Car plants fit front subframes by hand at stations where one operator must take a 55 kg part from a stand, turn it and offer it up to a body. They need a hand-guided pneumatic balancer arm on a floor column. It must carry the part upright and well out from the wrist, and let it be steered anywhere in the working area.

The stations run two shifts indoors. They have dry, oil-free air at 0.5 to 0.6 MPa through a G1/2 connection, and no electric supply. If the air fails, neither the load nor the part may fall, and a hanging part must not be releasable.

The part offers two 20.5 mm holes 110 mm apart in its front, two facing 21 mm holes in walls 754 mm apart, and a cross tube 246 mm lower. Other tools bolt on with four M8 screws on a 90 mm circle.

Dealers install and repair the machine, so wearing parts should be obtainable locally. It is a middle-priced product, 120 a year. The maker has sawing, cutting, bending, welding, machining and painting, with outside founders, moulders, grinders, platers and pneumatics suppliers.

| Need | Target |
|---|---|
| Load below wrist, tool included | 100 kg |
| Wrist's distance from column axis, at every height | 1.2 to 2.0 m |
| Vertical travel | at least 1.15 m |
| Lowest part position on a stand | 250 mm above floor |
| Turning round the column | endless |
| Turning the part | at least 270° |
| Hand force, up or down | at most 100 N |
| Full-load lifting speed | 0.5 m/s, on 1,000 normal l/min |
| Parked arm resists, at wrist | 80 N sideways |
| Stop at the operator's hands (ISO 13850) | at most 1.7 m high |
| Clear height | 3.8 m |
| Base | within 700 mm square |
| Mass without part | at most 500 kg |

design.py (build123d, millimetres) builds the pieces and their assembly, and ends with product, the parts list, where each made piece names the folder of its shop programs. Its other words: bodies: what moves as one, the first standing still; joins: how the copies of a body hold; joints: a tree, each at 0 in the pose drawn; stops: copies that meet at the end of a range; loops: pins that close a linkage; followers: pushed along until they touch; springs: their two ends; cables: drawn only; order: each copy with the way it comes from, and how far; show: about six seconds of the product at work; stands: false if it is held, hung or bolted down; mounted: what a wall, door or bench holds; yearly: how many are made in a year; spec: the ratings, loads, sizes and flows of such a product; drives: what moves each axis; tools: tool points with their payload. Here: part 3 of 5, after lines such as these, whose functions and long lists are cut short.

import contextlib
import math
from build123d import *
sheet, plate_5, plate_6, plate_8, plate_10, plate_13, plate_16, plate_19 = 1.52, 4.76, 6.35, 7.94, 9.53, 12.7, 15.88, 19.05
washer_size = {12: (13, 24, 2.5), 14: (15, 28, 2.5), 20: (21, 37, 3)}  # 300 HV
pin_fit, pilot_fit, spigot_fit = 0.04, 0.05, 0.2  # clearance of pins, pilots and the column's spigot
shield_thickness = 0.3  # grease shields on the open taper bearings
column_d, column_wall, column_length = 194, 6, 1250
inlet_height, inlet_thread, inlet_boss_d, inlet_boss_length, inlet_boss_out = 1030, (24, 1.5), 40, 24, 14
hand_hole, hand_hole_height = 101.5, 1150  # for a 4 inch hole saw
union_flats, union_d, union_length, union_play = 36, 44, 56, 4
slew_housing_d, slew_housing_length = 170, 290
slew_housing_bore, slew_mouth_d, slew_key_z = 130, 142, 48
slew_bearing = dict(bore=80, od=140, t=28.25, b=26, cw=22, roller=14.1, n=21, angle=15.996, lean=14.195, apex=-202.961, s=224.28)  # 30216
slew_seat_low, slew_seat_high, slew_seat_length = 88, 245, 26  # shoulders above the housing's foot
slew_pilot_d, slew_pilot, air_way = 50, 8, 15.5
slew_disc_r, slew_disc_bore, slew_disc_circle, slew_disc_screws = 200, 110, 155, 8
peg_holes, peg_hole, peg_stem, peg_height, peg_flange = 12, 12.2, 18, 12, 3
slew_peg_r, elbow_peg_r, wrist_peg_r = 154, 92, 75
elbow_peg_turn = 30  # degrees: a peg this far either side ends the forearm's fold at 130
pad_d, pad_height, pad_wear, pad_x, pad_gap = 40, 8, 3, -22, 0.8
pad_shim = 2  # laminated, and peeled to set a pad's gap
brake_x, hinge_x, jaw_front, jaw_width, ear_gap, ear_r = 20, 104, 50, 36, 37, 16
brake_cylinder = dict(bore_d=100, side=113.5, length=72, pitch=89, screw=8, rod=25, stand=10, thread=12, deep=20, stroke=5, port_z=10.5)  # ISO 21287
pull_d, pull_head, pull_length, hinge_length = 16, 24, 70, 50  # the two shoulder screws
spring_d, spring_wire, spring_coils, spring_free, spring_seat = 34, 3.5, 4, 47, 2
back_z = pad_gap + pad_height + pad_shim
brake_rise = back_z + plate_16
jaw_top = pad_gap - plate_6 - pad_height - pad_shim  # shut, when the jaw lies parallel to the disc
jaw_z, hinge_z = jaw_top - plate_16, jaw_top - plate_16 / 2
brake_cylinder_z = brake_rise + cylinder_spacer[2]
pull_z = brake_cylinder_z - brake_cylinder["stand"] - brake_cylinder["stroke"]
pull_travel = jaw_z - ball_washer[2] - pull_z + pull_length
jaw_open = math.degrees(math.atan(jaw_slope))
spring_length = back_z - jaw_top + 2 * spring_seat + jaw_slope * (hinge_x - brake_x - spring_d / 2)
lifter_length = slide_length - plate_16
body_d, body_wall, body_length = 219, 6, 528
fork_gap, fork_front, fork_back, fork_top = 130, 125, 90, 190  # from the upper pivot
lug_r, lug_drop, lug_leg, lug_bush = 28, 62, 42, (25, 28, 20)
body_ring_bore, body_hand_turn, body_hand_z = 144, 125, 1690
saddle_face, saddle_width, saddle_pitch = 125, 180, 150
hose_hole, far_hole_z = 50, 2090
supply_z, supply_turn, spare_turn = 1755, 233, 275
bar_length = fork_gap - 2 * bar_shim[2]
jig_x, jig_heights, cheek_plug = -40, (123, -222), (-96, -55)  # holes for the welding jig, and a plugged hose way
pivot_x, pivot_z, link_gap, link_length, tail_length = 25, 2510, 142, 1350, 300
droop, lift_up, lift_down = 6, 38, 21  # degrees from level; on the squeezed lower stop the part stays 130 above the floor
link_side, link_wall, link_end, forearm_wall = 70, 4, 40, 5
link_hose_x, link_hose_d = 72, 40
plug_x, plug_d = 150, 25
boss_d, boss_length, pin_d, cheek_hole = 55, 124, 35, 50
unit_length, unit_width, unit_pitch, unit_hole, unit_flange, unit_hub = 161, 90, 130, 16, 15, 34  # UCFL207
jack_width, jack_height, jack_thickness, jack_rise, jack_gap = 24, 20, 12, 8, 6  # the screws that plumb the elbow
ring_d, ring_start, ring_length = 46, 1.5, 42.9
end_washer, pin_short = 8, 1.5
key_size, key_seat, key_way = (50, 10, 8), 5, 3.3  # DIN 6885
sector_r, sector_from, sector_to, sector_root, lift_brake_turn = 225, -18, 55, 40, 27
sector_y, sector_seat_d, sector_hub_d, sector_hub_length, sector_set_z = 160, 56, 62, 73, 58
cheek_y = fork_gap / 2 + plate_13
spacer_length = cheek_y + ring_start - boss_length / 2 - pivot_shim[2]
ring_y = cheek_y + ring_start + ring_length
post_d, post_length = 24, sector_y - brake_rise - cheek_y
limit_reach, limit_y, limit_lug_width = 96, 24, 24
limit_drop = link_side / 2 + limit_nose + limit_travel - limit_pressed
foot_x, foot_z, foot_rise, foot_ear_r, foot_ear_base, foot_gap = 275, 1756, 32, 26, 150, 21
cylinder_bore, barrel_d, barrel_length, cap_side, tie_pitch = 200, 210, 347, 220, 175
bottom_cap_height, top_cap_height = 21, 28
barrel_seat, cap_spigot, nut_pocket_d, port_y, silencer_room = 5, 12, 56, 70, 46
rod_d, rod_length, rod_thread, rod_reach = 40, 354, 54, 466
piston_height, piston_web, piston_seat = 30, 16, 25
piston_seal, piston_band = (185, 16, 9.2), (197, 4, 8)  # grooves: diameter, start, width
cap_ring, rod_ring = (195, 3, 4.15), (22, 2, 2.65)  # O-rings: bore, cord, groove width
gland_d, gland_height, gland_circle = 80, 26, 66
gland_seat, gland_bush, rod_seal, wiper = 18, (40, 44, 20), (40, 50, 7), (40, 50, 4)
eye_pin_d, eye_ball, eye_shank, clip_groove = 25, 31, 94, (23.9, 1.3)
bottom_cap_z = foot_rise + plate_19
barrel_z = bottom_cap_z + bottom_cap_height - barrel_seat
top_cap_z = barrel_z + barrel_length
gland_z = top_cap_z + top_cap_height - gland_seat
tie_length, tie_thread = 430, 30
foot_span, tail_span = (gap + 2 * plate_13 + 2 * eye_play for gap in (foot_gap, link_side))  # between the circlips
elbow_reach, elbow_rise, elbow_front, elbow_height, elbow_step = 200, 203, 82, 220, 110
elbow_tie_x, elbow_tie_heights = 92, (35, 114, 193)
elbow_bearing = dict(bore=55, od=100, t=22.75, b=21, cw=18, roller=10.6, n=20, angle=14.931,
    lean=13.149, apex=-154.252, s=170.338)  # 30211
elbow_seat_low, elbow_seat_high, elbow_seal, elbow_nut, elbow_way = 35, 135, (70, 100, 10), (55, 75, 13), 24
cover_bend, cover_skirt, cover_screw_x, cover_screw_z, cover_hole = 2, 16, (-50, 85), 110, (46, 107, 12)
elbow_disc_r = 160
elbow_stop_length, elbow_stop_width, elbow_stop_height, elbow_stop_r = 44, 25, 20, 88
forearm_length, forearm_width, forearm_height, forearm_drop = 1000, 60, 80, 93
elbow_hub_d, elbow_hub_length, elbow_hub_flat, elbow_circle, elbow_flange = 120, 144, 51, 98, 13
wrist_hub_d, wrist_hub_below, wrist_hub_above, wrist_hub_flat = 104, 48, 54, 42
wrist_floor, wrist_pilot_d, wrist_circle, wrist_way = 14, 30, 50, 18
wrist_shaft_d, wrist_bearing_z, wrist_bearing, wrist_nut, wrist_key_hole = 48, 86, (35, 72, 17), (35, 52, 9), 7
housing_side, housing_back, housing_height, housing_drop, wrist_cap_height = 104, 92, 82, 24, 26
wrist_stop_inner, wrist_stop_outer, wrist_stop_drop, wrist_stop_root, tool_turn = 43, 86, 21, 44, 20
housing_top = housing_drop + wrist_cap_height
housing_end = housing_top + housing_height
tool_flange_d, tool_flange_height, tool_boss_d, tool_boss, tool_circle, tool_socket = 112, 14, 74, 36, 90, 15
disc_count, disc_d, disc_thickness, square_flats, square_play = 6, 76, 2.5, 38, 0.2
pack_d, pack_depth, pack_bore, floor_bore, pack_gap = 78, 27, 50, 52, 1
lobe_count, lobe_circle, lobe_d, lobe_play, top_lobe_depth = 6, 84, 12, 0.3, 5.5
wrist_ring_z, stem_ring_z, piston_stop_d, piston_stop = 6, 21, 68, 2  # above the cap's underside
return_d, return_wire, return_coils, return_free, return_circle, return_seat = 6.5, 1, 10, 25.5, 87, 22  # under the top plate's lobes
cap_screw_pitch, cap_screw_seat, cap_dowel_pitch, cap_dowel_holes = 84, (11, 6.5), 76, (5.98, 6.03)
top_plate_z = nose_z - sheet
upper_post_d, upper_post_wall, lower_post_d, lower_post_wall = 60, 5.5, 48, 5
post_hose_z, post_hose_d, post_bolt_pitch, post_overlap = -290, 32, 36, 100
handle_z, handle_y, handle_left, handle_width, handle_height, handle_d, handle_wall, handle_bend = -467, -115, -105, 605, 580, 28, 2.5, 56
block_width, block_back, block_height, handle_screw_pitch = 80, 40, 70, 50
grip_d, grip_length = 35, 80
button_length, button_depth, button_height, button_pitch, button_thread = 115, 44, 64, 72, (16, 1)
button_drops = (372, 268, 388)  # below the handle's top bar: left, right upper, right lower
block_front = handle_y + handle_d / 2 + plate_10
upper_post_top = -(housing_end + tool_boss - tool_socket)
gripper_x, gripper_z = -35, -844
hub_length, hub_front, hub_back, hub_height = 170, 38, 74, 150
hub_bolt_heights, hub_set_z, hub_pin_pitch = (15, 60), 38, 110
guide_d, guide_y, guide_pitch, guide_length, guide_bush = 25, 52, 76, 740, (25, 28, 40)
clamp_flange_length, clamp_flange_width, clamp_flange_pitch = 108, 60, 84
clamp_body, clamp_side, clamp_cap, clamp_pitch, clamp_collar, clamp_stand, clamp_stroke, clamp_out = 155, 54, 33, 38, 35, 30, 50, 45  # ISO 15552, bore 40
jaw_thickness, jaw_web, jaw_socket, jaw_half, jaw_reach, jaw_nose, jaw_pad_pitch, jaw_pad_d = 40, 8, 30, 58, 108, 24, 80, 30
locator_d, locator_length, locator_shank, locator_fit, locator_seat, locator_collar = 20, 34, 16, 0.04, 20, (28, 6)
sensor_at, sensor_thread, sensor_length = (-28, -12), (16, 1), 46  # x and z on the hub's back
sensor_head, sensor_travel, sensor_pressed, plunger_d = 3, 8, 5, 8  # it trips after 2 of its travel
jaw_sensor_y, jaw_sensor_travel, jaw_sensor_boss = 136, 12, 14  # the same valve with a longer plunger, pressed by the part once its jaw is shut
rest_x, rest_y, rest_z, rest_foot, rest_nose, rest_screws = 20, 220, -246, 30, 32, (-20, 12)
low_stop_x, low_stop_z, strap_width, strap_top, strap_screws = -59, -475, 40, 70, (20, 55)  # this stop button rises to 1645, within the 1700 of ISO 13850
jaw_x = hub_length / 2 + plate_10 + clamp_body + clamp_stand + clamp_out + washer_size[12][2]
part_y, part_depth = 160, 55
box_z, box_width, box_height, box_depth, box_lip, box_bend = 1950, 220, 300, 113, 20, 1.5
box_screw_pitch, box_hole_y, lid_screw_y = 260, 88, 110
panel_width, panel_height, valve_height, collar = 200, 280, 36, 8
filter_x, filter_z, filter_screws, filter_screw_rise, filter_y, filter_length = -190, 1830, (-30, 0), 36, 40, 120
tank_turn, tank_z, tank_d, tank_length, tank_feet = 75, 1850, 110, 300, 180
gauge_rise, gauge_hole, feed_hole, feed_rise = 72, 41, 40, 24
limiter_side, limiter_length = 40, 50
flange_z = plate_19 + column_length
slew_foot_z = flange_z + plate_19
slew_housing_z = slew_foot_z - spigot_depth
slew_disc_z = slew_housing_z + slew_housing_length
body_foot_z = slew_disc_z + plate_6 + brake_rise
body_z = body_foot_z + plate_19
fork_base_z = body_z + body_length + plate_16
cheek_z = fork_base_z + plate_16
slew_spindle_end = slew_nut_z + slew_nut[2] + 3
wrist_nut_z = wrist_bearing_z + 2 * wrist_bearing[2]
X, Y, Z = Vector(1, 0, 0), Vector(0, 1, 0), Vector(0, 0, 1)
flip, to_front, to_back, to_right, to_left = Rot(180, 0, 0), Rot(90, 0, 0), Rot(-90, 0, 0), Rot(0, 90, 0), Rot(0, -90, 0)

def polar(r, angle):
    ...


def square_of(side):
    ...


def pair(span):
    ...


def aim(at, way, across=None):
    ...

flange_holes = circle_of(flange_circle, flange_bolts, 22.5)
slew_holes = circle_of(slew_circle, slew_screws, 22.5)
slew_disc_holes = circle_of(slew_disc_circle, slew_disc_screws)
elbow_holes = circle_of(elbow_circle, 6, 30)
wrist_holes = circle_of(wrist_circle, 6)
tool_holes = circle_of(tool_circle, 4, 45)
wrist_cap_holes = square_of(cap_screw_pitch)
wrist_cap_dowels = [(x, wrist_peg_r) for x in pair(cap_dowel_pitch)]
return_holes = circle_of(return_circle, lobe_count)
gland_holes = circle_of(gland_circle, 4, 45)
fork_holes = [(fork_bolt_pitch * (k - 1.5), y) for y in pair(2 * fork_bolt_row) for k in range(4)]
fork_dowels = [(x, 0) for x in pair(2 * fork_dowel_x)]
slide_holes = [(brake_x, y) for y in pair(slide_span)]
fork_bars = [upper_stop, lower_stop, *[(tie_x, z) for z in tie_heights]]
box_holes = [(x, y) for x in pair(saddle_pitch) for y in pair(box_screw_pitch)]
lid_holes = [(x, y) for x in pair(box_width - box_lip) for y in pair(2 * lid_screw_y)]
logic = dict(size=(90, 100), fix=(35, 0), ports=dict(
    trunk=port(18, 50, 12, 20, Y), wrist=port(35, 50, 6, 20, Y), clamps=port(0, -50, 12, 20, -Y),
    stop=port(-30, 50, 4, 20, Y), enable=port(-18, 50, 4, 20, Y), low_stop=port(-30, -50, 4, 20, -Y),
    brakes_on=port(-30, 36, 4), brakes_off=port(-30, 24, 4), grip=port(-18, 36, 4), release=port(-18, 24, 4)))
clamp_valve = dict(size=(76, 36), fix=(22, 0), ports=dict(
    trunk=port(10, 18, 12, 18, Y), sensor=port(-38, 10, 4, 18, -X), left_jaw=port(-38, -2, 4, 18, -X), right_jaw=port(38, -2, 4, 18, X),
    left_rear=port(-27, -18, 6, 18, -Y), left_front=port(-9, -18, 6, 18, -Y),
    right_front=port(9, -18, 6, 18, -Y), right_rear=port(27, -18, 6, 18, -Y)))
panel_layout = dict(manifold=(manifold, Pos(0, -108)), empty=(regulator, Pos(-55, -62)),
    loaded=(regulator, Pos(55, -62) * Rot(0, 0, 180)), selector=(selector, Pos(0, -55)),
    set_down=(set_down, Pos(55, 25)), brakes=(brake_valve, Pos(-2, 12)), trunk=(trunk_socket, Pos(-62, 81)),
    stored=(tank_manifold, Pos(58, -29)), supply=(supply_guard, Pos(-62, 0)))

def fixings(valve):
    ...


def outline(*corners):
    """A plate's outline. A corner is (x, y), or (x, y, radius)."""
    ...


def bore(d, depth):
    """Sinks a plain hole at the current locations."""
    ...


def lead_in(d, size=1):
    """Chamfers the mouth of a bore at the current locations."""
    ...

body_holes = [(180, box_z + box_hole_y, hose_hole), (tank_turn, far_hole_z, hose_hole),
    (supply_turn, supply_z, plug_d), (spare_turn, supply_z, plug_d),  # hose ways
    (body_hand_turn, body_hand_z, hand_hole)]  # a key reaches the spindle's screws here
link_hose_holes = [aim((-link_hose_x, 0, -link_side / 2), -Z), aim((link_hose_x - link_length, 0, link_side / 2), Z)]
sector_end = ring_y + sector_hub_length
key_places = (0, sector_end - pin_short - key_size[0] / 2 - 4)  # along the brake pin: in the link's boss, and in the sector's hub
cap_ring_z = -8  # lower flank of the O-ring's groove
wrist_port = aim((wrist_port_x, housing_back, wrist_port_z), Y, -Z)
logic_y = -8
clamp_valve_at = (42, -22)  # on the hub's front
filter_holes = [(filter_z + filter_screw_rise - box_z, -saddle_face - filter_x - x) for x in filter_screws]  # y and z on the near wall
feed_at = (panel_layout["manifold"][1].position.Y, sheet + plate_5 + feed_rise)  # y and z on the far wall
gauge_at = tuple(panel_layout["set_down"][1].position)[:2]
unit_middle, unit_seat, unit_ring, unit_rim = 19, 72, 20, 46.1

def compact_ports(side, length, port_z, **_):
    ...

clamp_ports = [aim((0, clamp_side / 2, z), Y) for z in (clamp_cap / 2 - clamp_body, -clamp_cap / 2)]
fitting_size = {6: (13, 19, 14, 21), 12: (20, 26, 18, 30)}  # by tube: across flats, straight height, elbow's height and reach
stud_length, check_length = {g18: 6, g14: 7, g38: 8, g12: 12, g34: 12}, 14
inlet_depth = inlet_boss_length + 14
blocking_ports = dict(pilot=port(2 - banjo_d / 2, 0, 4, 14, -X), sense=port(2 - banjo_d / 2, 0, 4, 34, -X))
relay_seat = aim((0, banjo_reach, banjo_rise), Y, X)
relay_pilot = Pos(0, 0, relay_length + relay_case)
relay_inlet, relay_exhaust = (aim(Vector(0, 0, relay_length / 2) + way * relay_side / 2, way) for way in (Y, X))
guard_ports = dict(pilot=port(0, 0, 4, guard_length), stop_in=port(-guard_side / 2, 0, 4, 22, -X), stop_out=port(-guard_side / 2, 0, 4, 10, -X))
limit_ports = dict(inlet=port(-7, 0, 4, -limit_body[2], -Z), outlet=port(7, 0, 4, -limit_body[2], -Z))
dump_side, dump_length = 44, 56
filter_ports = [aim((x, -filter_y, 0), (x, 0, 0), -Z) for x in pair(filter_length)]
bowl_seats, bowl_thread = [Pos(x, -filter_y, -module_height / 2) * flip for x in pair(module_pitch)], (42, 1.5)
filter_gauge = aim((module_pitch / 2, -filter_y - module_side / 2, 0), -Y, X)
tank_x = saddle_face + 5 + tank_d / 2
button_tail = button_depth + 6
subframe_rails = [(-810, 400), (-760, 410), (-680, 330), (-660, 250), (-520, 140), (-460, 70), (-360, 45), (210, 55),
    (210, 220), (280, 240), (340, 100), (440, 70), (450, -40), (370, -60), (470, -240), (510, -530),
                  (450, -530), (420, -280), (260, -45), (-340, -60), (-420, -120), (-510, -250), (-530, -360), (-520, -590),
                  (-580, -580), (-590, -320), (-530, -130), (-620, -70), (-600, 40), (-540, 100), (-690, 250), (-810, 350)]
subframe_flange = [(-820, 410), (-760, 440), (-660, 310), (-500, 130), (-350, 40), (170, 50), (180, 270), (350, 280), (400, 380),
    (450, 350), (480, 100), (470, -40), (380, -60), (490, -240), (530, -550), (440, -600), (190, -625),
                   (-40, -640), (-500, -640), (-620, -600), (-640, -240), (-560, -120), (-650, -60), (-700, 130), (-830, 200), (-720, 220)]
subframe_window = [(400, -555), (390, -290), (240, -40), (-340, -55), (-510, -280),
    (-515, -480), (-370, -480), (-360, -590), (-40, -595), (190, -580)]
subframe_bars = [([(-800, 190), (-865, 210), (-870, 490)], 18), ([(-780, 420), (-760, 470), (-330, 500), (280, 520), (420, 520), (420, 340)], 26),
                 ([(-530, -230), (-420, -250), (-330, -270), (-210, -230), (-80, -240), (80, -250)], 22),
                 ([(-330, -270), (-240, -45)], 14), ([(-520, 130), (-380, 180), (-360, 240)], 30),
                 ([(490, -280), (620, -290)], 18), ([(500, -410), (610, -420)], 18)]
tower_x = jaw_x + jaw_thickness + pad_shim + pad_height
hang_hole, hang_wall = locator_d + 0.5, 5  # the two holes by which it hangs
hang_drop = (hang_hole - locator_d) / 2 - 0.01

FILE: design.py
def make_subframe():
    boss_y = hub_back + locator_collar[1]
    with BuildPart() as frame:
        extrude(Plane.XZ.offset(-part_y) * outline(*subframe_rails), part_depth, dir=Y)
        with Locations(*[(x, part_y + 1) for x in pair(2 * tower_x + 46)]):
            Box(46, part_y + 21 - jaw_reach, 116, align=(Align.CENTER, Align.MAX, Align.CENTER))  # towers between which the jaws spread
        with Locations((0, boss_y)):
            Box(hub_length, part_y - boss_y + 1, 70, align=(Align.CENTER, Align.MIN, Align.CENTER))
        with Locations(*[aim((x, boss_y, -hang_drop), -Y) for x in pair(hub_pin_pitch)]):
            bore(hang_hole, hang_wall)
            lead_in(hang_hole, 1.2)
            with Locations((0, 0, -hang_wall)):
                bore(2 * locator_d, locator_length)
        with Locations(aim((0, jaw_reach, 0), X)):
            Hole(locator_d / 2 + 0.5)
    return frame.part


def make_subframe_fittings():
    back = part_y + part_depth
    with BuildPart() as fittings:
        extrude(Plane.XZ.offset(-back) * outline(*subframe_flange), 20, dir=Y)
        extrude(Plane.XZ.offset(-back) * outline(*subframe_window), 20, dir=Y, mode=Mode.SUBTRACT)
        for points, d in subframe_bars:
            ends = [Vector(x, back + 16, z) for x, z in points]
            for a, b in zip(ends, ends[1:]):
                with Locations(aim((a + b) / 2, b - a)):
                    Cylinder(d / 2, (b - a).length + d / 2)
    return fittings.part


# ---- Putting it together: where each copy lies, what it moves with, and when it goes in ----

places, bodies, joins, order = {}, {"column": []}, [], []
benches = [order]


def point(place, x=0, y=0, z=0):
    return [round(v, 3) for v in (place * Pos(x, y, z)).position]


def heading(place, way=Z):
    return [round(v, 6) for v in (place * Pos(way)).position - place.position]


def copy_of(name, body, place):
    places.setdefault(name, []).append(place)
    label = f"{name}-{len(places[name])}"
    bodies.setdefault(body, []).append(label)
    return label


def step(labels, way, travel, **how):
    benches[-1].append({"put": labels, "from": way, "travel": travel, **how} if benches[-1] or how else {"put": labels})


def put(name, body, *where, way=Z, travel=60, **joined):
    """Copies of a piece, each from its own side way; weld=[...] or press=[...] joins them to other copies."""
    labels = [copy_of(name, body, place) for place in where]
    for label, place in zip(labels, where):
        step([label], heading(place, way), travel)
        joins.extend([label, other, how] for how, others in joined.items() for other in others)
    return labels


def put_unit(place, *parts, way=Z, travel=60):
    """The parts of one bought unit, each (name, body) or (name, body, offset)."""
    labels = [copy_of(name, body, place * offset[0] if offset else place) for name, body, *offset in parts]
    step(labels, heading(place, way), travel)
    return labels


@contextlib.contextmanager
def bench(name, way=Z, travel=100):
    """What is put inside is built aside, then goes in as one."""
    benches.append([])
    yield
    order.append({"group": name, "steps": benches.pop()})
    step([f"@{name}"], list(way), travel)


# Screws are class 8.8 or better, those of the bearing units 10.9. Every thread without a lock nut, the rotary union's too, gets threadlocker.
def screws(kind, d, length, body, frame, holes, z=0):
    """Screws on the plane z of a frame; a hexagon bolt gets its washer."""
    seats = [frame * Pos(x, y, z) for x, y in holes]
    if kind == "Bolt":
        put(f"Washer M{d}", body, *seats, travel=10)
        seats = [seat * Pos(0, 0, washer_size[d][2]) for seat in seats]
    return put(f"{kind} M{d}x{length}", body, *seats, travel=length + 5)


centre = [(0, 0)]
upper_link = Pos(pivot_x, 0, pivot_z) * Rot(0, -droop, 0)
lower_link = Pos(0, 0, -link_gap) * upper_link
upper_tip, lower_tip, tail_eye = upper_link * Pos(-link_length, 0, 0), lower_link * Pos(-link_length, 0, 0), upper_link * Pos(tail_length, 0, 0)
fork = Pos(pivot_x, 0, pivot_z)
limit = fork * Pos(0, 0, -link_gap) * Rot(0, -lift_down, 0) * Pos(-limit_reach, limit_y, -limit_drop)
elbow = Pos(upper_tip.position) * Pos(-elbow_reach, 0, -elbow_rise)
forearm = elbow * Pos(0, 0, -brake_rise - plate_6)
wrist = forearm * Pos(-forearm_length, 0, -forearm_drop - wrist_hub_below)
tool = wrist * Rot(0, 0, tool_turn)
gripper = tool * Pos(gripper_x, 0, gripper_z)
cylinder_line = tail_eye.position - Vector(foot_x, 0, foot_z)
cylinder = Pos(foot_x, 0, foot_z) * Rot(0, cylinder_line.get_angle(Z), 0)
piston = cylinder * Pos(0, 0, cylinder_line.length - rod_reach)
box = aim((-saddle_face, 0, box_z), -X, -Y)
panel = box * Pos(0, 0, sheet + plate_5)
filter_unit = Pos(filter_x, -box_width / 2, filter_z)
tank = Pos(0, 0, tank_z) * Rot(0, 0, tank_turn)
handle = tool * Pos(handle_left, handle_y, handle_z)
lift_brake_way = Vector(-polar(1, lift_brake_turn)[0], 0, polar(1, lift_brake_turn)[1])
calipers = dict(
    slew=Pos(slew_disc_r, 0, slew_disc_z + plate_6),
    lift=aim(Vector(pivot_x, sector_y, pivot_z) + lift_brake_way * sector_r, -Y, lift_brake_way),
    elbow=elbow * Rot(0, 0, 180) * Pos(elbow_disc_r, 0, -brake_rise))
ports, joints, followers, springs, drives, stops = {}, [], [], [], [], []


def sides(frame, y):
    """Two frames at y either side of a frame, with z outward."""
    return frame * Pos(0, -y, 0) * to_front, frame * Pos(0, y, 0) * to_back


def plates(frame, gap, thickness):
    """The two like plates of a fork."""
    return frame * Pos(0, -gap / 2, 0) * to_front, frame * Pos(0, gap / 2 + thickness, 0) * to_front


def taper_bearings(name, body, housing, spindle_side, nut_side):
    """Both cups are pressed into the bare housing, and the cone that faces the spindle's flange is laid in."""
    put(f"{name} bearing cup", body, spindle_side, nut_side, travel=120, press=housing)
    put(f"{name} bearing cone", dict(Slew="head", Elbow="forearm")[name], spindle_side, travel=120)


def lock_bearing(name, body, place, bearing):
    """The second cone slides on the spindle; then come its shield and the nut that sets the preload."""
    put(f"{name} bearing cone", body, place, travel=120)
    put(f"{name} shield", body, place, travel=80)
    put(f"{name} nut", body, place * Pos(0, 0, bearing["t"] + shield_thickness), travel=80)


def put_pad(name, body, seat):
    put("Pad shim", body, seat)
    pad, = put(name, body, seat * Pos(0, 0, pad_shim))
    screws("Countersunk screw", 5, 16, body, seat, centre, pad_shim + pad_height - pad_wear)
    return pad


def put_peg(body, seat):
    peg = put("Peg collar", body, seat)
    screws("Cap screw", 12, 35, body, seat, centre, peg_height)
    return put("Peg sleeve", body, seat * Pos(0, 0, peg_flange), travel=30, press=peg)


def air_elbow(name, body, place, key):
    put(name, body, place, travel=12)
    _, _, height, reach = fitting_size[12 if "12" in name else 6]
    ports[key] = place * Pos(reach, 0, height) * to_right


def name_ports(key, place, mouths):
    ports.update({f"{key} {use}": place * at * Pos(0, 0, collar) for use, (at, _) in mouths.items()})


def put_valve(name, body, place, spec, key, length):
    put(name, body, place)
    screws("Cap screw", 4, length, body, place, [tuple(hole.position)[:2] for hole in fixings(spec)], valve_height)
    name_ports(key, place, spec["ports"])


def caliper(axis, mount, carrier, disc, hose_side=Y):
    """Air on the rod side pulls the jaw against the disc, and then the back down its slide screws: 2300 N on each pad at 0.5 MPa.
    One spring opens the jaw with 210 N; two lift the back to its carrier with 110 N.
    A 22 spanner, put in between back and cylinder, holds the rod while the pull screw is turned."""
    frame, body, jaw_body, rod_body = calipers[axis], f"{axis} caliper", f"{axis} brake jaw", f"{axis} brake rod"
    case = frame * Pos(brake_x, 0, brake_cylinder_z + brake_cylinder["length"]) * Rot(0, 0, -90) * flip
    hinge = frame * Pos(hinge_x, hinge_length - ear_gap / 2 - plate_6, hinge_z) * to_front
    opened = frame * Pos(hinge_x, 0, hinge_z) * Rot(0, -jaw_open, 0) * Pos(-hinge_x, 0, -hinge_z)
    spring_z = back_z + spring_seat - spring_length
    with bench(body, heading(frame, X), 160):
        back = put("Brake back", body, frame * Pos(0, 0, back_z))
        put("Brake ear", body, *plates(frame * Pos(hinge_x, 0, hinge_z), ear_gap, plate_6), way=-Y, weld=back)
        put("Slide bush", body, frame * Pos(*slide_holes[1], back_z + 0.5), way=-Z, travel=25, press=back)
        back_pad = put_pad("Brake pad", body, frame * Pos(pad_x, 0, back_z) * flip)
        put("Cylinder spacer", body, *[frame * Pos(brake_x + x, y, brake_rise) for x, y in square_of(brake_cylinder["pitch"])], travel=20)
        parts = put_unit(case, ("Brake cylinder", body), ("Brake rod", rod_body, Pos(0, 0, brake_cylinder["stroke"])), way=-Z)
        screws("Cap screw", 8, 100, body, case * flip, square_of(brake_cylinder["pitch"]))
        spring, = put("Brake spring", body, frame * Pos(brake_x, 0, spring_z), way=-Z)
        with bench(f"{axis} jaw", heading(frame, -Z)):
            put("Brake jaw", jaw_body, opened * Pos(0, 0, jaw_z))
            jaw_pad = put_pad("Brake pad", jaw_body, opened * Pos(pad_x, 0, jaw_top))
        put("Hinge screw", body, hinge, travel=70)
        put("Lock nut M8", body, hinge * flip, travel=20)
        washer, = put("Spherical washer", jaw_body, opened * Pos(brake_x, 0, jaw_z) * flip, travel=15)
        pull, = put("Pull screw", rod_body, frame * Pos(brake_x, 0, pull_z) * flip, travel=80)
        rear, front = (case * mouth for mouth in compact_ports(**brake_cylinder))
        put("Silencer G1/8", body, rear, travel=12)
        air_elbow("Elbow fitting G1/8 6", body, aim(front.position, heading(front), heading(frame, hose_side)), f"{axis} brake")
    for x, y in slide_holes:
        lifter, = put("Slide spring", mount, frame * Pos(x, y, back_z) * flip, travel=30)
        put("Slide screw", mount, frame * Pos(x, y, brake_rise) * flip, travel=60)
        springs.append({"copy": lifter, "from": [body, point(frame, x, y, back_z)], "to": [mount, point(frame, x, y, back_z - lifter_length)]})
    floated = {body: pad_gap}
    joints.append(dict(name=body, type="slide", on=mount, moves=body, at=point(frame, *slide_holes[1], back_z),
        axis=heading(frame, -Z), range=[0, pad_gap]))
    joints.append(dict(name=f"{axis} brake", type="slide", on=body, moves=rod_body, at=point(case),
        axis=heading(frame), range=[0, round(pull_travel, 2)], after=floated))
    joints.append(dict(name=jaw_body, type="hinge", on=body, moves=jaw_body,
        at=point(hinge), axis=heading(frame, Y), range=[0, round(jaw_open, 2)], after=floated))
    followers.append(dict(joint=jaw_body, between=[washer, pull], toward=-1))
    springs.append({"copy": spring, "from": [body, point(frame, brake_x, 0, back_z + spring_seat)], "to": [jaw_body, point(frame, brake_x, 0, spring_z)]})
    drives.append(dict(joint=f"{axis} brake", by=parts, rated=3680, peak=4410, speed=50))  # bore 100, rod side, at 0.5 and 0.6 MPa
    stops.extend([dict(joint=body, at=0, between=[*back, carrier]), dict(joint=body, at=pad_gap, between=[back_pad, disc]),
        dict(joint=jaw_body, at=round(jaw_open, 2), between=[jaw_pad, disc])])


def cross_bars(body, frames, sleeves=0):
    """Each bar goes in with room to spare; shims then fill the gap that the welding has left."""
    for k, frame in enumerate(frames):
        bar, way = frame * Pos(0, bar_length / 2, 0) * to_front, -X if k < sleeves else X
        if k < sleeves:
            with bench(f"stop {k + 1}", way, 80):
                put("Stop sleeve", body, bar * Pos(0, 0, 0.5), press=put("Cross bar", body, bar), travel=140)
        else:
            put("Cross bar", body, bar, way=way, travel=220)
        put("Bar shim", body, *sides(frame, bar_length / 2), way=way, travel=80 if k < sleeves else 220)
        for side in sides(frame, cheek_y):
            screws("Bolt", 12, 35, body, side, centre)


def pivot(frame, link_body, fork_body, brake=False, jacked=False):
    """A pin, clamped in its link between the inner rings of two flanged units. A dowel sleeve locates each unit, or a jack screw sets it."""
    pin = frame * to_back
    boss_key, hub_key = (pin * aim((pin_d / 2 - key_seat, 0, z), X, Z) for z in key_places)
    if brake:
        with bench("brake pin", Y, 320):
            put("Brake pin", link_body, pin)
            put("Key", link_body, boss_key, travel=12)
    else:
        put("Pivot pin", link_body, pin, travel=260)
    for side, level in zip(sides(frame, 0), sides(Pos(frame.position), cheek_y)):
        put("Pivot spacer", link_body, side * Pos(0, 0, boss_length / 2), travel=100)
        put("Pivot shim", link_body, side * Pos(0, 0, boss_length / 2 + spacer_length), travel=100)
        put_unit(level, ("Bearing unit", fork_body), ("Bearing unit outer ring", fork_body, Pos(0, 0, unit_middle)),
            ("Bearing unit inner ring", link_body, Pos(0, 0, ring_start)), travel=90)
        if jacked:
            put("Set screw M10x25", fork_body, level * Pos(-unit_length / 2 - 25, 0, jack_rise) * to_left, travel=30)
        else:
            put("Dowel sleeve", fork_body, level * Pos(-unit_pitch / 2, 0, 1 - plate_13), travel=35)
        for x in pair(unit_pitch):  # the nuts go in between link and cheek, over the pin
            benches[-1].append({"put": [copy_of("Nut M14", fork_body, level * Pos(x, 0, -plate_13) * flip)], "path": [[0, 0, 45], [300, 0, 0]]})
        screws("Bolt", 14, 45, fork_body, level, [(x, 0) for x in pair(unit_pitch)], unit_flange)
        end = side * Pos(0, 0, ring_y)
        if brake and end.position.Y > 0:
            put("Key", link_body, hub_key, travel=12)
            with bench("brake sector", Y):
                hub = put("Sector hub", link_body, end)
                put("Brake sector", link_body, frame * Pos(0, sector_y + plate_6, 0) * to_front, weld=hub)
            put("Set screw M8x8", link_body, end * Pos(pin_d / 2 - key_seat + key_size[2] + 8, 0, sector_set_z) * to_right, travel=15)
            end = side * Pos(0, 0, sector_end)
        put("End washer", link_body, end, travel=15)
        screws("Countersunk screw", 10, 30, link_body, end, centre, end_washer)


def eye_pin_with_clips(name, body, frame, span):
    put(name, body, frame * to_front, travel=span + 20)
    put("Circlip", body, *sides(frame, span / 2 + 0.15), travel=12)


# Column
with bench("column"):
    base = put("Base plate", "column", Pos())
    tube = put("Column", "column", Pos(0, 0, plate_19), weld=base)
    put("Gusset", "column", *[Rot(0, 0, 90 * k) * Pos(column_d / 2, plate_8 / 2, plate_19) * to_front for k in range(4)],
        way=X, travel=220, weld=base + tube)
    put("Column flange", "column", Pos(0, 0, flange_z), weld=tube)
    inlet = aim((0, column_d / 2 + inlet_boss_out, plate_19 + inlet_height), Y, X)
    put("Inlet boss", "column", inlet * Pos(0, 0, -inlet_boss_length), weld=tube)
put("Air inlet", "column", inlet, travel=inlet_depth + 5)
put_unit(inlet * Pos(0, 0, 20), ("Dump valve", "column"), ("Dump button", "column", Pos(0, 0, dump_length)), travel=20)

# Turning body on its slew unit
with bench("head", Z, 120):
    with bench("body"):
        foot = put("Body foot", "head", Pos(0, 0, body_foot_z))
        tube = put("Body tube", "head", Pos(0, 0, body_z), weld=foot)
        put("Body ring", "head", Pos(0, 0, foot_z + lug_r - plate_13), travel=body_length, weld=tube)
        put("Body top", "head", Pos(0, 0, body_z + body_length), weld=tube)
        lug = put("Cylinder lug", "head", Pos(foot_x, plate_19 / 2, foot_z) * to_front, way=X, weld=tube + foot)
        put("Saddle", "head", *[Pos(0, 0, middle + z - plate_13 / 2) * Rot(0, 0, turn)
            for turn, middle, span in ((180, box_z, box_screw_pitch), (tank_turn, tank_z, tank_feet)) for z in pair(span)],
            way=X, travel=80, weld=tube)
    put("Tube plug", "head", Rot(0, 0, spare_turn) * Pos(body_d / 2, 0, supply_z) * to_right, travel=15, press=tube)
    put("Hose grommet", "head", Rot(0, 0, supply_turn) * Pos(0, 0, supply_z), way=X, travel=15)
    put("Body grommet", "head", *[Rot(0, 0, turn) * Pos(0, 0, z) for turn, z, d in body_holes if d == hose_hole], way=X, travel=15)
    put("Lug bush", "head", Pos(foot_x, lug_bush[2] / 2, foot_z) * to_front, travel=30, press=lug)
    with bench("slew spindle", -Z):
        put("Slew spindle", "head", Pos(0, 0, body_foot_z))
        put("Fitting G3/8 12", "head", Pos(0, 0, body_foot_z + slew_pilot), travel=12)
        ports["spindle"] = Pos(0, 0, body_foot_z + slew_pilot + fitting_size[12][1])
    screws("Cap screw", 12, 35, "head", Pos(0, 0, body_z), slew_holes)
    put("Body plug", "head", Pos(0, 0, body_hand_z) * Rot(0, 0, body_hand_turn), way=X, travel=30)
    slew_nut_side = Pos(0, 0, slew_housing_z + slew_seat_low) * flip
    with bench("slew housing", -Z, 300):
        housing = put("Slew housing", "column", Pos(0, 0, slew_housing_z))
        put("Slew foot", "column", Pos(0, 0, slew_foot_z), way=-Z, weld=housing)
        taper_bearings("Slew", "column", housing, Pos(0, 0, slew_housing_z + slew_seat_high), slew_nut_side)
        put("Slew seal", "column", Pos(0, 0, slew_disc_z) * flip, way=-Z, press=housing)
        slew_disc, = put("Slew disc", "column", Pos(0, 0, slew_disc_z))
        screws("Countersunk screw", 6, 16, "column", Pos(0, 0, slew_disc_z), slew_disc_holes, plate_6)
    lock_bearing("Slew", "head", slew_nut_side, slew_bearing)
    put("Tube plug", "column", aim((0, slew_housing_d / 2, slew_housing_z + slew_key_z), Y), travel=15, press=housing)
screws("Bolt", 12, 60, "column", Pos(0, 0, slew_foot_z), flange_holes, plate_19)
nut_seats = [Pos(x, y, flange_z) * flip for x, y in flange_holes]
put("Washer M12", "column", *nut_seats, travel=25)
put("Nut M12", "column", *[seat * Pos(0, 0, washer_size[12][2]) for seat in nut_seats], travel=25)
union, hand_hole_z = Pos(0, 0, body_foot_z - slew_spindle_end) * flip, plate_19 + hand_hole_height
order.append({"put": [copy_of("Union rotor", "head", union), copy_of("Union housing", "column", union)],  # in at the hand hole, and up through the flange
    "path": [[0, 0, round(hand_hole_z - point(union, z=union_length / 2 + 5)[2])], [0, column_d, 0]]})
put("Column plug", "column", Pos(0, 0, hand_hole_z) * Rot(0, 0, 90), way=X, travel=30)
caliper("slew", "head", *foot, slew_disc)

# Fork
put("Dowel 10x30", "head", *[Pos(x, y, fork_base_z - 15) for x, y in fork_dowels], travel=25, press=["Body top-1"])
with bench("fork"):
    base = put("Fork base", "head", Pos(0, 0, fork_base_z))
    near, far = plates(fork, fork_gap, plate_13)
    near_cheek = put("Fork cheek", "head", near, way=Y, weld=base)
    far_cheek = put("Brake cheek", "head", far, way=Y, weld=base)
    posts = put("Brake post", "head", *[calipers["lift"] * Pos(x, y, brake_rise + post_length) * flip for x, y in slide_holes], weld=far_cheek)
    put("Limit lug", "head", limit, way=-Y, travel=40, weld=far_cheek)
put_unit(limit, ("Limit valve", "head"), ("Limit plunger", "limit plunger"), way=-Z, travel=30)
put("Limit nut", "head", limit * Pos(0, 0, plate_8), travel=25)
name_ports("limit", limit, limit_ports)
put("Tube plug", "head", near * Pos(*cheek_plug, plate_13), travel=15, press=near_cheek)
screws("Bolt", 12, 35, "head", Pos(0, 0, cheek_z), fork_holes)
cross_bars("head", [fork * Pos(x, 0, z) for x, z in fork_bars], sleeves=2)

# Links
with bench("lower link", -X, 200):
    tube = put("Lower link", "lower link", lower_link)
    put("Link boss", "lower link", lower_link * to_front, lower_tip * to_front, travel=120, weld=tube)
    put("Tube plug", "lower link", *[lower_link * Pos(x, -link_side / 2, 0) * to_front for x in (-plug_x, plug_x - link_length)],
        travel=15, press=tube)
    put("Link grommet", "lower link", *[lower_link * mouth for mouth in link_hose_holes], travel=15)
pivot(lower_link, "lower link", "head")
with bench("upper link", heading(upper_link, -X), 520):
    tube = put("Upper link", "upper link", upper_link)
    boss = put("Keyed boss", "upper link", upper_link * to_front, travel=120, weld=tube)
    put("Link boss", "upper link", upper_tip * to_front, travel=120, weld=tube)
    for plate, way in zip(plates(upper_link, link_side, plate_13), (Z, -Z)):
        put("Tail plate", "upper link", plate, way=way, weld=tube + boss)
pivot(upper_link, "upper link", "head", brake=True)
caliper("lift", "head", posts[1], "Brake sector-1")

# Balancing cylinder
with bench("cylinder", heading(cylinder, X), 260):
    plate = put("Foot plate", "barrel", cylinder * Pos(0, 0, foot_rise))
    put("Foot ear", "barrel", *plates(cylinder, foot_gap, plate_13), way=-Y, weld=plate)
    put("Bottom cap", "barrel", cylinder * Pos(0, 0, bottom_cap_z))
    put("Silencer G3/4", "barrel", cylinder * Pos(0, port_y, bottom_cap_z) * flip, travel=30)
    put("Barrel", "barrel", cylinder * Pos(0, 0, barrel_z))
    with bench("piston", heading(cylinder), 200):
        put("Piston rod", "piston", piston)
        put("Rod O-ring", "piston", piston * Pos(0, 0, -6 - rod_ring[2] / 2), way=-Z)
        put("Piston", "piston", piston * Pos(0, 0, -piston_height), way=-Z)
        put("Washer M20", "piston", piston * Pos(0, 0, -piston_web) * flip, travel=35)
        put("Lock nut M20", "piston", piston * Pos(0, 0, -piston_web - washer_size[20][2]) * flip, travel=35)
        put("Piston seal", "piston", piston * Pos(0, 0, piston_seal[1] - piston_height), way=-Z)
        benches[-1].append({"put": [copy_of("Guide band", "piston", piston * Pos(0, 0, piston_band[1] - piston_height + 0.05))],
            "in_place": "opened"})
    with bench("top cap", heading(cylinder), 350):
        cap = put("Top cap", "barrel", cylinder * Pos(0, 0, top_cap_z))
        put("Cap O-ring", "barrel", cylinder * Pos(0, 0, top_cap_z + cap_ring_z + cap_ring[2] / 2), way=-Z)
        put("Rod seal", "barrel", cylinder * Pos(0, 0, gland_z) * flip, way=-Z)
        with bench("gland", heading(cylinder)):
            gland = put("Gland", "barrel", cylinder * Pos(0, 0, gland_z))
            put("Gland bush", "barrel", cylinder * Pos(0, 0, gland_z + gland_height - wiper[2] - gland_bush[2]), press=gland)
            put("Wiper", "barrel", cylinder * Pos(0, 0, gland_z + gland_height - wiper[2]), press=gland)
        screws("Cap screw", 6, 35, "barrel", cylinder, gland_holes, gland_z + gland_height)
    cap_top = top_cap_z + top_cap_height
    put("Tie rod", "barrel", *[cylinder * Pos(x, y, foot_rise) for x, y in square_of(tie_pitch)], travel=tie_length)
    put("Nut M16", "barrel", *[cylinder * Pos(x, y, cap_top) for x, y in square_of(tie_pitch)], travel=25)
    banjo = cylinder * Pos(0, port_y, cap_top)
    relay = banjo * relay_seat
    put("Blocking valve", "barrel", banjo, travel=20)
    put("Relay", "barrel", relay, travel=20)
    put("Silencer G3/4", "barrel", relay * relay_exhaust, travel=20)
    put("Pressure limiter", "barrel", relay * relay_inlet, travel=12)
    put("Non-return valve", "barrel", relay * relay_inlet * Pos(0, 0, limiter_length), travel=12)
    put("Pilot guard", "barrel", relay * relay_pilot, travel=12)
    name_ports("blocking", banjo, blocking_ports)
    name_ports("guard", relay * relay_pilot, guard_ports)
    ports["relay inlet"] = relay * relay_inlet * Pos(0, 0, limiter_length + fitting_size[12][1] + check_length)
    # The rod end is set on its thread so that the piston has 6 to spare at each stop
    put("Jam nut M24", "piston", piston * Pos(0, 0, rod_reach - eye_shank - 12))
    put_unit(piston * Pos(0, 0, rod_reach), ("Rod end", "piston"), ("Rod end ball", "upper link"))
eye_pin_with_clips("Foot pin", "barrel", cylinder, foot_span)
put("Eye spacer", "upper link", *sides(tail_eye, eye_ball / 2), way=X)
eye_pin_with_clips("Tail pin", "upper link", tail_eye, tail_span)

# Elbow block with the forearm
with bench("elbow", -X, 200):
    with bench("elbow block"):
        floor = put("Elbow floor", "elbow block", elbow)
        housing = put("Elbow housing", "elbow block", elbow, weld=floor)
        elbow_stop = put("Elbow stop", "elbow block", elbow * Pos(-elbow_stop_r, 0, -elbow_stop_height / 2), way=-Z, weld=floor)
        for plate, way, side in zip(plates(elbow, fork_gap, plate_13), (Z, -Z), sides(Pos(lower_tip.position), cheek_y)):
            side_plate = put("Elbow cheek", "elbow block", plate, way=way, weld=floor + housing)
            put("Jack block", "elbow block", side * Pos(-(unit_length + jack_thickness) / 2 - jack_gap, 0, jack_height / 2), weld=side_plate)
    elbow_nut_side = elbow * Pos(0, 0, elbow_seat_high)
    taper_bearings("Elbow", "elbow block", housing, elbow * Pos(0, 0, elbow_seat_low) * flip, elbow_nut_side)
    put("Elbow seal", "elbow block", elbow, way=-Z, press=housing)
    with bench("forearm", -Z, 230):
        with bench("forearm weldment"):
            tube = put("Forearm", "forearm", forearm * Pos(0, 0, -forearm_drop))
            elbow_hub = put("Elbow hub", "forearm", forearm, way=X, weld=tube)
            wrist_hub = put("Wrist hub", "forearm", wrist, way=-X, weld=tube)
            wrist_stop = put("Wrist stop", "forearm", wrist * Rot(0, 0, -90) * Pos(0, plate_13 / 2, 0) * to_front, way=X, weld=wrist_hub)
        put("Tube plug", "forearm", *[forearm * Pos(x, -forearm_width / 2, -forearm_drop) * to_front
            for x in (-plug_x, plug_x - forearm_length)], travel=15, press=tube)
        elbow_disc, = put("Elbow disc", "forearm", forearm)
        spindle = forearm * Pos(0, 0, plate_6)
        put("Elbow spindle", "forearm", spindle)
        screws("Cap screw", 10, 35, "forearm", spindle, elbow_holes, elbow_flange)
        elbow_pegs = []
        for turn in (-elbow_peg_turn, elbow_peg_turn):
            elbow_pegs.append(put_peg("forearm", spindle * Rot(0, 0, turn) * Pos(elbow_peg_r, 0, 0)))
            put("Lock nut M12", "forearm", forearm * Rot(0, 0, turn) * Pos(elbow_peg_r, 0, 0) * flip, travel=22)
    lock_bearing("Elbow", "forearm", elbow_nut_side, elbow_bearing)
    cross_bars("elbow block", [elbow * Pos(elbow_tie_x, 0, z) for z in elbow_tie_heights])
    caliper("elbow", "elbow block", *floor, elbow_disc, hose_side=-Y)
pivot(upper_tip, "upper link", "elbow block")
pivot(lower_tip, "lower link", "elbow block", jacked=True)
cover_front = elbow * aim((-elbow_front - sheet, 0, 0), -X, -Y)
with bench("elbow cover", Z, 230):
    put("Elbow cover", "elbow block", elbow)
    put("Grommet", "elbow block", cover_front * Pos(-cover_hole[0], cover_hole[1]), travel=10)
screws("Button screw", 5, 10, "elbow block", elbow, [(x, y) for x in cover_screw_x for y in pair(fork_gap + plate_13)], elbow_height + sheet)
screws("Button screw", 5, 10, "elbow block", cover_front, [(y, cover_screw_z) for y in pair(fork_gap + plate_13)])

# Wrist
housing_foot, wrist_cap = tool * Pos(0, 0, -housing_end), tool * Pos(0, 0, -housing_top)
with bench("wrist", -Z):
    put("Wrist shaft", "forearm", wrist)
    with bench("wrist housing", -Z, 150):
        housing = put("Wrist housing", "tool", housing_foot)
        put("Dowel 6x16", "tool", *[wrist_cap * Pos(x, y, -9) for x, y in wrist_cap_dowels], travel=20, press=housing)
        for k in range(disc_count):
            z = k * (sheet + disc_thickness) - pack_depth
            put("Wrist plate", "tool", wrist_cap * Pos(0, 0, z) * Rot(0, 0, 180 / lobe_count), travel=35)
            top_disc = put("Friction disc", "forearm", wrist * Pos(0, 0, z + sheet - housing_top), travel=35)
        for x, y in return_holes:
            spring, = put("Wrist spring", "tool", wrist_cap * Pos(x, y, -return_seat), travel=25)
            springs.append({"copy": spring, "from": ["tool", point(wrist_cap, x, y, -return_seat)], "to": ["wrist piston", point(wrist_cap, x, y, top_plate_z)]})
        top_plate = put("Wrist plate", "wrist piston", wrist_cap * Pos(0, 0, top_plate_z), travel=10)
        with bench("wrist cap", Z, 30):
            wrist_brake = put("Wrist cap", "tool", wrist_cap)
            with bench("wrist piston", -Z, 35):
                wrist_piston = put("Wrist piston", "wrist piston", wrist_cap)
                put("Wrist O-ring", "wrist piston", wrist_cap * Pos(0, 0, wrist_ring_z), travel=30)
                put("Stem O-ring", "wrist piston", wrist_cap * Pos(0, 0, stem_ring_z), travel=15)
        screws("Cap screw", 6, 35, "tool", wrist_cap, wrist_cap_holes, wrist_cap_height - cap_screw_seat[1])
        wrist_peg = put_peg("tool", wrist_cap * Pos(0, wrist_peg_r, wrist_cap_height))
        air_elbow("Elbow fitting G1/8 6", "tool", wrist_cap * wrist_port, "wrist brake")
    for k in (1, 2):
        put_unit(wrist * Pos(0, 0, -wrist_bearing_z - k * wrist_bearing[2]),
            ("Wrist bearing outer ring", "tool"), ("Wrist bearing inner ring", "forearm"), way=-Z)
    put("Wrist nut", "forearm", wrist * Pos(0, 0, -wrist_nut_z) * flip, travel=30)
screws("Cap screw", 8, 25, "forearm", wrist, wrist_holes, wrist_floor)
put("Hub plug", "forearm", wrist * Pos(0, 0, wrist_hub_below + wrist_hub_above), travel=15, press=wrist_hub)
put("Hub plug", "forearm", forearm * Pos(0, 0, -elbow_hub_length) * flip, travel=15, press=elbow_hub)

# Valve box, filter and reservoir
with bench("valve box", -X):
    shell = put("Valve box", "head", box)
    put("Clinch nut M5", "head", *[box * Pos(x, y, box_depth - sheet) * flip for x, y in lid_holes], travel=10, press=shell)
    put("Clinch nut M6", "head", *[box * aim((box_width / 2 - sheet, y, z), -X) for y, z in filter_holes], travel=10, press=shell)
    put("Box grommet", "head", box * aim((-box_width / 2, *feed_at), -X), travel=10)
    with bench("valve panel", Z, box_height):
        put("Valve panel", "head", box * Pos(0, 0, sheet))
        put("Panel grommet", "head", panel * Pos(0, box_hole_y), travel=15)
        for key, name in dict(manifold="Manifold", empty="Precision regulator", loaded="Precision regulator", selector="Selector valve",
                set_down="Set-down valve", brakes="Brake valve", trunk="Trunk socket", stored="Tank manifold", supply="Supply guard").items():
            put_valve(name, "head", panel * panel_layout[key][1], panel_layout[key][0], key, 40)
        put_unit(panel * Pos(*gauge_at, gauge_rise), ("Gauge", "head"), ("Gauge dial", "head"), travel=15)
screws("Cap screw", 6, 20, "head", panel, box_holes)
put("Box lid", "head", box, travel=box_depth + 10)
screws("Button screw", 5, 10, "head", box, lid_holes, box_depth + sheet)
with bench("filter unit", -Y):
    put_unit(filter_unit, ("Filter head", "head"), *[("Filter bowl", "head", seat * flip) for seat in bowl_seats])
    put_unit(filter_unit * filter_gauge, ("Gauge", "head"), ("Gauge dial", "head"), travel=15)
    for key, place in zip(("filter outlet", "filter inlet"), filter_ports):
        air_elbow("Elbow fitting G3/8 12", "head", filter_unit * place, key)
screws("Cap screw", 6, 12, "head", filter_unit * to_front, [(x, filter_screw_rise) for x in filter_screws], 4)
tank_top, tank_bottom = tank * Pos(tank_x, 0, tank_length / 2), tank * Pos(tank_x, 0, -tank_length / 2) * flip
with bench("reservoir", heading(tank, X)):
    put("Reservoir", "head", tank)
    put("Fitting G3/8 6", "head", tank_top, travel=12)
    put("Non-return valve", "head", tank_bottom, travel=12)
screws("Cap screw", 6, 16, "head", tank * aim((saddle_face + 4, 0, 0), X, Y), [(y, z) for y in pair(saddle_pitch) for z in pair(tank_feet)])
ports.update({"tank outlet": tank_top * Pos(0, 0, fitting_size[6][1]), "tank inlet": tank_bottom * Pos(0, 0, fitting_size[12][1] + check_length)})

# Posts, handle and gripper
with bench("post", -Z):
    flange = put("Tool flange", "tool", housing_foot)
    put("Upper post", "tool", tool * Pos(0, 0, upper_post_top), way=-Z, weld=flange)
    put("Post grommet", "tool", tool * Pos(0, 0, post_hose_z), way=X, travel=15)
screws("Cap screw", 8, 30, "tool", housing_foot * flip, tool_holes, tool_flange_height)
handle_block, jaws_in = tool * Pos(0, 0, handle_z), {}
put("Handle block", "tool", handle_block, way=-Z, travel=90)
with bench("gripper", -Z, 120):
    hub = put("Gripper hub", "tool", gripper)
    put("Locator", "tool", *[gripper * aim((x, hub_back, 0), Y) for x in pair(hub_pin_pitch)], travel=30, press=hub)
    put("Lower post", "tool", tool * Pos(0, 0, gripper_z), travel=90)
    screws("Cap screw", 10, 80, "tool", gripper * to_front, [(-gripper_x, z) for z in hub_bolt_heights], hub_front)
    screws("Set screw", 8, 12, "tool", gripper * to_front, [(-gripper_x, hub_set_z)], lower_post_d / 2 + 12)
    put("Guide bar", "tool", *[gripper * Pos(0, guide_y, z) * to_right for z in pair(guide_pitch)], travel=guide_length)
    screws("Set screw", 8, 8, "tool", gripper * to_back, [(0, z) for z in pair(guide_pitch)], guide_y + (guide_d - pilot_fit) / 2 + 8)
    for hand, side in (("left", -1), ("right", 1)):
        seat = gripper * aim((side * hub_length / 2, 0, 0), X * side, -Z * side)
        case, jaw_frame, jaw_body = seat * Pos(0, 0, plate_10 + clamp_body) * Rot(0, 0,
            -90 * side), seat * Pos(0, 0, jaw_x - hub_length / 2), f"{hand} jaw"
        with bench(f"{hand} clamp", heading(seat)):
            parts = put_unit(case, ("Clamp cylinder", "tool"), ("Clamp rod", jaw_body, Pos(0, 0, clamp_out)))
            put("Clamp flange", "tool", seat, way=-Z)
            screws("Countersunk screw", 6, 20, "tool", seat * flip, square_of(clamp_pitch))
        screws("Cap screw", 8, 25, "tool", seat, [(x, 0) for x in pair(clamp_flange_pitch)], plate_10)
        for end, place in zip(("rear", "front"), clamp_ports):
            mouth = case * place
            air_elbow("Throttle elbow G1/4 6", "tool", aim(mouth.position, heading(mouth), heading(gripper, -Y)), f"{hand} {end}")
        put("Washer M12", jaw_body, jaw_frame * flip, way=-Z, travel=40)
        with bench(f"{hand} jaw", heading(seat)):
            jaw = put("Clamp jaw", jaw_body, jaw_frame)
            put("Guide bush", jaw_body, *[jaw_frame * Pos(x, guide_y) for x in pair(guide_pitch)], press=jaw)
            jaw_sensor = jaw_frame * Pos(0, jaw_sensor_y, jaw_thickness)
            put_unit(jaw_sensor, ("Jaw sensor", jaw_body), ("Jaw plunger", f"{hand} plunger"))
            ports[f"{hand} jaw"] = jaw_sensor * Pos(0, 0, -sensor_length) * flip
            put("Locator", jaw_body, jaw_frame * Pos(0, jaw_reach, jaw_thickness), travel=30, press=jaw)
            for x in pair(jaw_pad_pitch):
                put_pad("Jaw pad", jaw_body, jaw_frame * Pos(x, jaw_reach, jaw_thickness))
        put("Washer M12", jaw_body, jaw_frame * Pos(0, 0, jaw_web), travel=40)
        put("Rod nut M12", jaw_body, jaw_frame * Pos(0, 0, jaw_web + washer_size[12][2]), travel=40)
        joints.append(dict(name=f"{hand} clamp", type="slide", on="tool", moves=jaw_body, at=point(case), axis=heading(seat), range=[-clamp_out, 0]))
        joints.append(dict(name=f"{hand} jaw sensor", type="slide", on=jaw_body, moves=f"{hand} plunger", at=point(jaw_sensor), axis=heading(seat),
            range=[sensor_pressed - jaw_sensor_travel, 0], holds_by="load"))
        jaws_in.update({label: [-clamp_out * v for v in heading(seat)] for label in bodies[jaw_body] + bodies[f"{hand} plunger"]})
        drives.append(dict(joint=f"{hand} clamp", by=parts, rated=628, peak=754, speed=80))  # bore 40 at 0.5 and 0.6 MPa
    put_valve("Clamp valve", "tool", gripper * aim((clamp_valve_at[0], -hub_front, clamp_valve_at[1]), -Y, X), clamp_valve, "clamps", 45)
    sensor = gripper * aim((sensor_at[0], hub_back, sensor_at[1]), Y)
    put_unit(sensor, ("Part sensor", "tool"), ("Sensor plunger", "sensor plunger"))
    ports["sensor"] = sensor * Pos(0, 0, -sensor_length) * flip
    put("Rest arm", "tool", gripper * Pos(rest_x - plate_19 / 2, 0, 0) * aim((0, 0, 0), X, Y), way=-Y)
    screws("Cap screw", 8, 45, "tool", gripper * Pos(rest_x, 0, 0) * flip, [(0, -y) for y in rest_screws], hub_height / 2 + rest_foot)
    put_pad("Jaw pad", "tool", gripper * aim((rest_x, rest_y - pad_height - pad_shim, rest_z), Y))
    strap = gripper * Pos(low_stop_x, -hub_front, 0) * to_front
    put("Stop strap", "tool", strap)
    screws("Cap screw", 8, 25, "tool", strap, [(0, z) for z in strap_screws], plate_10)
    put_unit(strap * Pos(0, low_stop_z, plate_10), ("Stop valve", "tool"), ("Stop button", "tool"))
    ports["low stop"] = strap * Pos(0, low_stop_z, plate_10 - button_tail) * flip
screws("Cap screw", 10, 90, "tool", handle_block * to_back, [(0, z) for z in pair(post_bolt_pitch)], block_back)
screws("Set screw", 8, 16, "tool", handle_block * to_back, centre, lower_post_d / 2 + 16)  # takes the play out of both posts
put_valve("Logic block", "tool", handle_block * aim((block_width / 2, logic_y, 0), X, Y), logic, "logic", 45)
handle_seat = handle_block * Pos(0, block_front, 0) * to_front
button_blocks = [handle * Pos(x, 0, -drop) for x, drop in zip((0, handle_width, handle_width), button_drops)]
button_uses = ("enable", "stop"), ("brakes_on", "brakes_off"), ("grip", "release")
with bench("handle", heading(tool, -Y)):
    bow = put("Handle", "tool", handle)
    put("Handle plate", "tool", handle_seat, way=-Z, weld=bow)
    for block, uses in zip(button_blocks, button_uses):
        face = block * Pos(0, -button_depth / 2, 0) * to_front
        put("Button block", "tool", block, way=-Z, travel=handle_height)
        screws("Set screw", 8, 8, "tool", face, centre)
        for x, use in zip(pair(button_pitch), uses):
            kind = "Stop" if use == "stop" else "Push"
            put_unit(face * Pos(x, 0), (f"{kind} valve", "tool"), (f"{kind} button", "tool"))
            ports[use] = face * Pos(x, 0, -button_tail) * flip
    put("Grip", "tool", *[handle * Pos(x, 0, -handle_height) for x in (0, handle_width)], way=-Z, travel=grip_length, press=bow)
screws("Cap screw", 8, 25, "tool", handle_seat, square_of(handle_screw_pitch), plate_10)
order.append({"put": [copy_of("Subframe", "tool", gripper), copy_of("Subframe fittings", "tool", gripper)],
    "from": heading(gripper, Y), "travel": 120, "aside": jaws_in})
joins.extend([["Subframe-1", "Locator-1", "rests"], ["Subframe-1", "Locator-2", "rests"]])


def run(body, frame, *corners):
    return [(body, (frame * Pos(*corner)).position) for corner in corners]


def out_of(key, body, length):
    """From inside a push-in port, straight out by length."""
    return run(body, ports[key], (0, 0, -10), (0, 0, length))


def into(key, body, length):
    return out_of(key, body, length)[::-1]


def hose(d, colour, *runs):
    """A hose through corners, each rounded to a little over three diameters."""
    corners = [corner for stretch in runs for corner in stretch]
    ways = [(b - a).normalized() for (_, a), (_, b) in zip(corners, corners[1:])]
    through = [(*corners[0], ways[0])]
    for (body, at), before, after in zip(corners[1:], ways, ways[1:]):
        cut = 3.1 * d * math.tan(math.radians(before.get_angle(after)) / 2)
        through += [(body, at - before * cut, before), (body, at + after * cut, after)] if cut > 0.5 else [(body, at, after)]
    through.append((*corners[-1], ways[-1]))
    return dict(d=d, finish=f"{colour} plastic", through=[[body, [round(v, 2) for v in at], [round(v, 4) for v in way]] for body, at, way in through])


def arch(d, colour, start, end, up, down, *over):
    """A hose between two ports in the valve box."""
    return hose(d, colour, out_of(start, "head", up), run("head", box, *over), into(end, "head", down))


def box_way(x, y, height, depth):
    """From the valve box straight through its hole into the turning body."""
    return run("head", box, (x, box_hole_y + y, height), (x, box_hole_y + y, -depth))


def far_way(y, z, inner, outer):
    """From inside the turning body out through its far hole."""
    return run("head", Rot(0, 0, tank_turn) * Pos(0, y, far_hole_z + z), (inner, 0, 0), (outer, 0, 0))


def slack(down, up):
    """A loop that hangs in the turning body; the lift draws up to 100 of it."""
    return run("head", Pos(), (*down, 1890), (*up, 1890), (*up, 2100))


def arm_way(y):
    """Up through the fork, along the inside of the lower link, and between the links into the elbow block."""
    far_hole = link_hose_x - link_length
    return (run("head", Pos(), (-28, y, cheek_z + 50))
            + run("lower link", lower_link, (-link_hose_x, y, 0), (far_hole, y, 0), (far_hole - 10, y, link_gap / 2))
            + run("elbow block", elbow, (elbow_reach, y, elbow_rise - link_gap / 2)))


# How far a button's line stands out of its port, behind the handle, and beside the handle's middle line
button_lanes = dict(enable=(22, 28, -8), stop=(28, 33, 3), brakes_on=(16, 28, -8), brakes_off=(28, 33, 3), grip=(22, 28, 8), release=(28, 33, -3))


def button_line(use, block):
    """Behind the handle's top bar and down behind one of its legs."""
    x, (rise, y, lane) = handle_width if block else 0, button_lanes[use]
    over = [(230, y, lane)] if block else [(135, y, 52 + lane), (55, y, 52 + lane)]
    drop = [(x + lane, y, lane), (x + lane, y, 60 - button_drops[block])]
    return hose(4, "black", out_of(f"logic {use}", "tool", rise), run("tool", handle, *over, *drop), into(use, "tool", 18))


def clamp_line(hand, end, drop):
    mouth = gripper.inverse() * ports[f"{hand} {end}"]
    return hose(6, "black", out_of(f"clamps {hand}_{end}", "tool", drop),
        run("tool", gripper, (mouth.position.X, -60, -48 - drop)), into(f"{hand} {end}", "tool", 39))


def jaw_line(hand, side):
    """Under the clamp cylinder, in a loop that follows the jaw."""
    mouth = gripper.inverse() * ports[f"clamps {hand}_jaw"]
    return hose(4, "black", out_of(f"clamps {hand}_jaw", "tool", 165 - side * mouth.position.X),
        run("tool", gripper, (side * 165, -40, -70), (side * 185, 90, -110), (side * 225, jaw_sensor_y, -60)), into(f"{hand} jaw", f"{hand} jaw", 80))


tank_foot, feed_foot = ports["tank inlet"].position.Z - 48, 1640
hoses = [
    hose(12, "red", run("column", inlet, (0, 0, 10 - inlet_depth), (0, 0, -column_d / 2 - inlet_boss_out)),
        run("column", union, (0, 0, union_length + 10))),
    hose(12, "red", out_of("spindle", "head", supply_z - ports["spindle"].position.Z),
        into("filter inlet", "head", ports["filter inlet"].position.Z - supply_z)),
    hose(12, "red", out_of("filter outlet", "head", ports["filter outlet"].position.Z - feed_foot),
        run("head", Pos(), (-180, -70, feed_foot), (-170, 120, feed_foot), (-155, 160, 1700)), into("manifold supply", "head", 90)),
    hose(12, "red", out_of("manifold reservoir", "head", 130), run("head", Pos(), (-130, 200, tank_foot)), into("tank inlet", "head", 48)),
    hose(12, "black", out_of("manifold relay", "head", 52), box_way(-3, -8, 100, 89),
        far_way(-8, -10, 60, 150), run("head", Pos(), (150, 230, 2070)), into("relay inlet", "barrel", 60)),
    arch(4, "blue", "stored empty", "empty inlet", 22, 30, (-62, -36, 82)),
    arch(4, "blue", "stored loaded", "loaded inlet", 14, 14),
    arch(4, "blue", "empty outlet", "selector empty", 14, 14),
    arch(4, "blue", "loaded outlet", "selector loaded", 14, 14),
    arch(4, "blue", "trunk empty", "selector empty_pilot", 17, 20),
    arch(4, "blue", "trunk load", "selector load_pilot", 14, 17),
    arch(4, "blue", "manifold tool", "trunk supply", 29, 16),
    arch(4, "blue", "manifold guard", "supply signal", 18, 21),
    arch(4, "blue", "trunk stop", "supply stop_in", 14, 14),
    arch(4, "blue", "trunk brake", "supply brake_in", 13, 13),
    arch(4, "blue", "supply brake_out", "brakes pilot", 14, 13),
    arch(4, "blue", "brakes wrist", "trunk wrist", 14, 14),
    arch(4, "blue", "trunk down", "set_down down", 14, 42, (-3, 16, 76)),
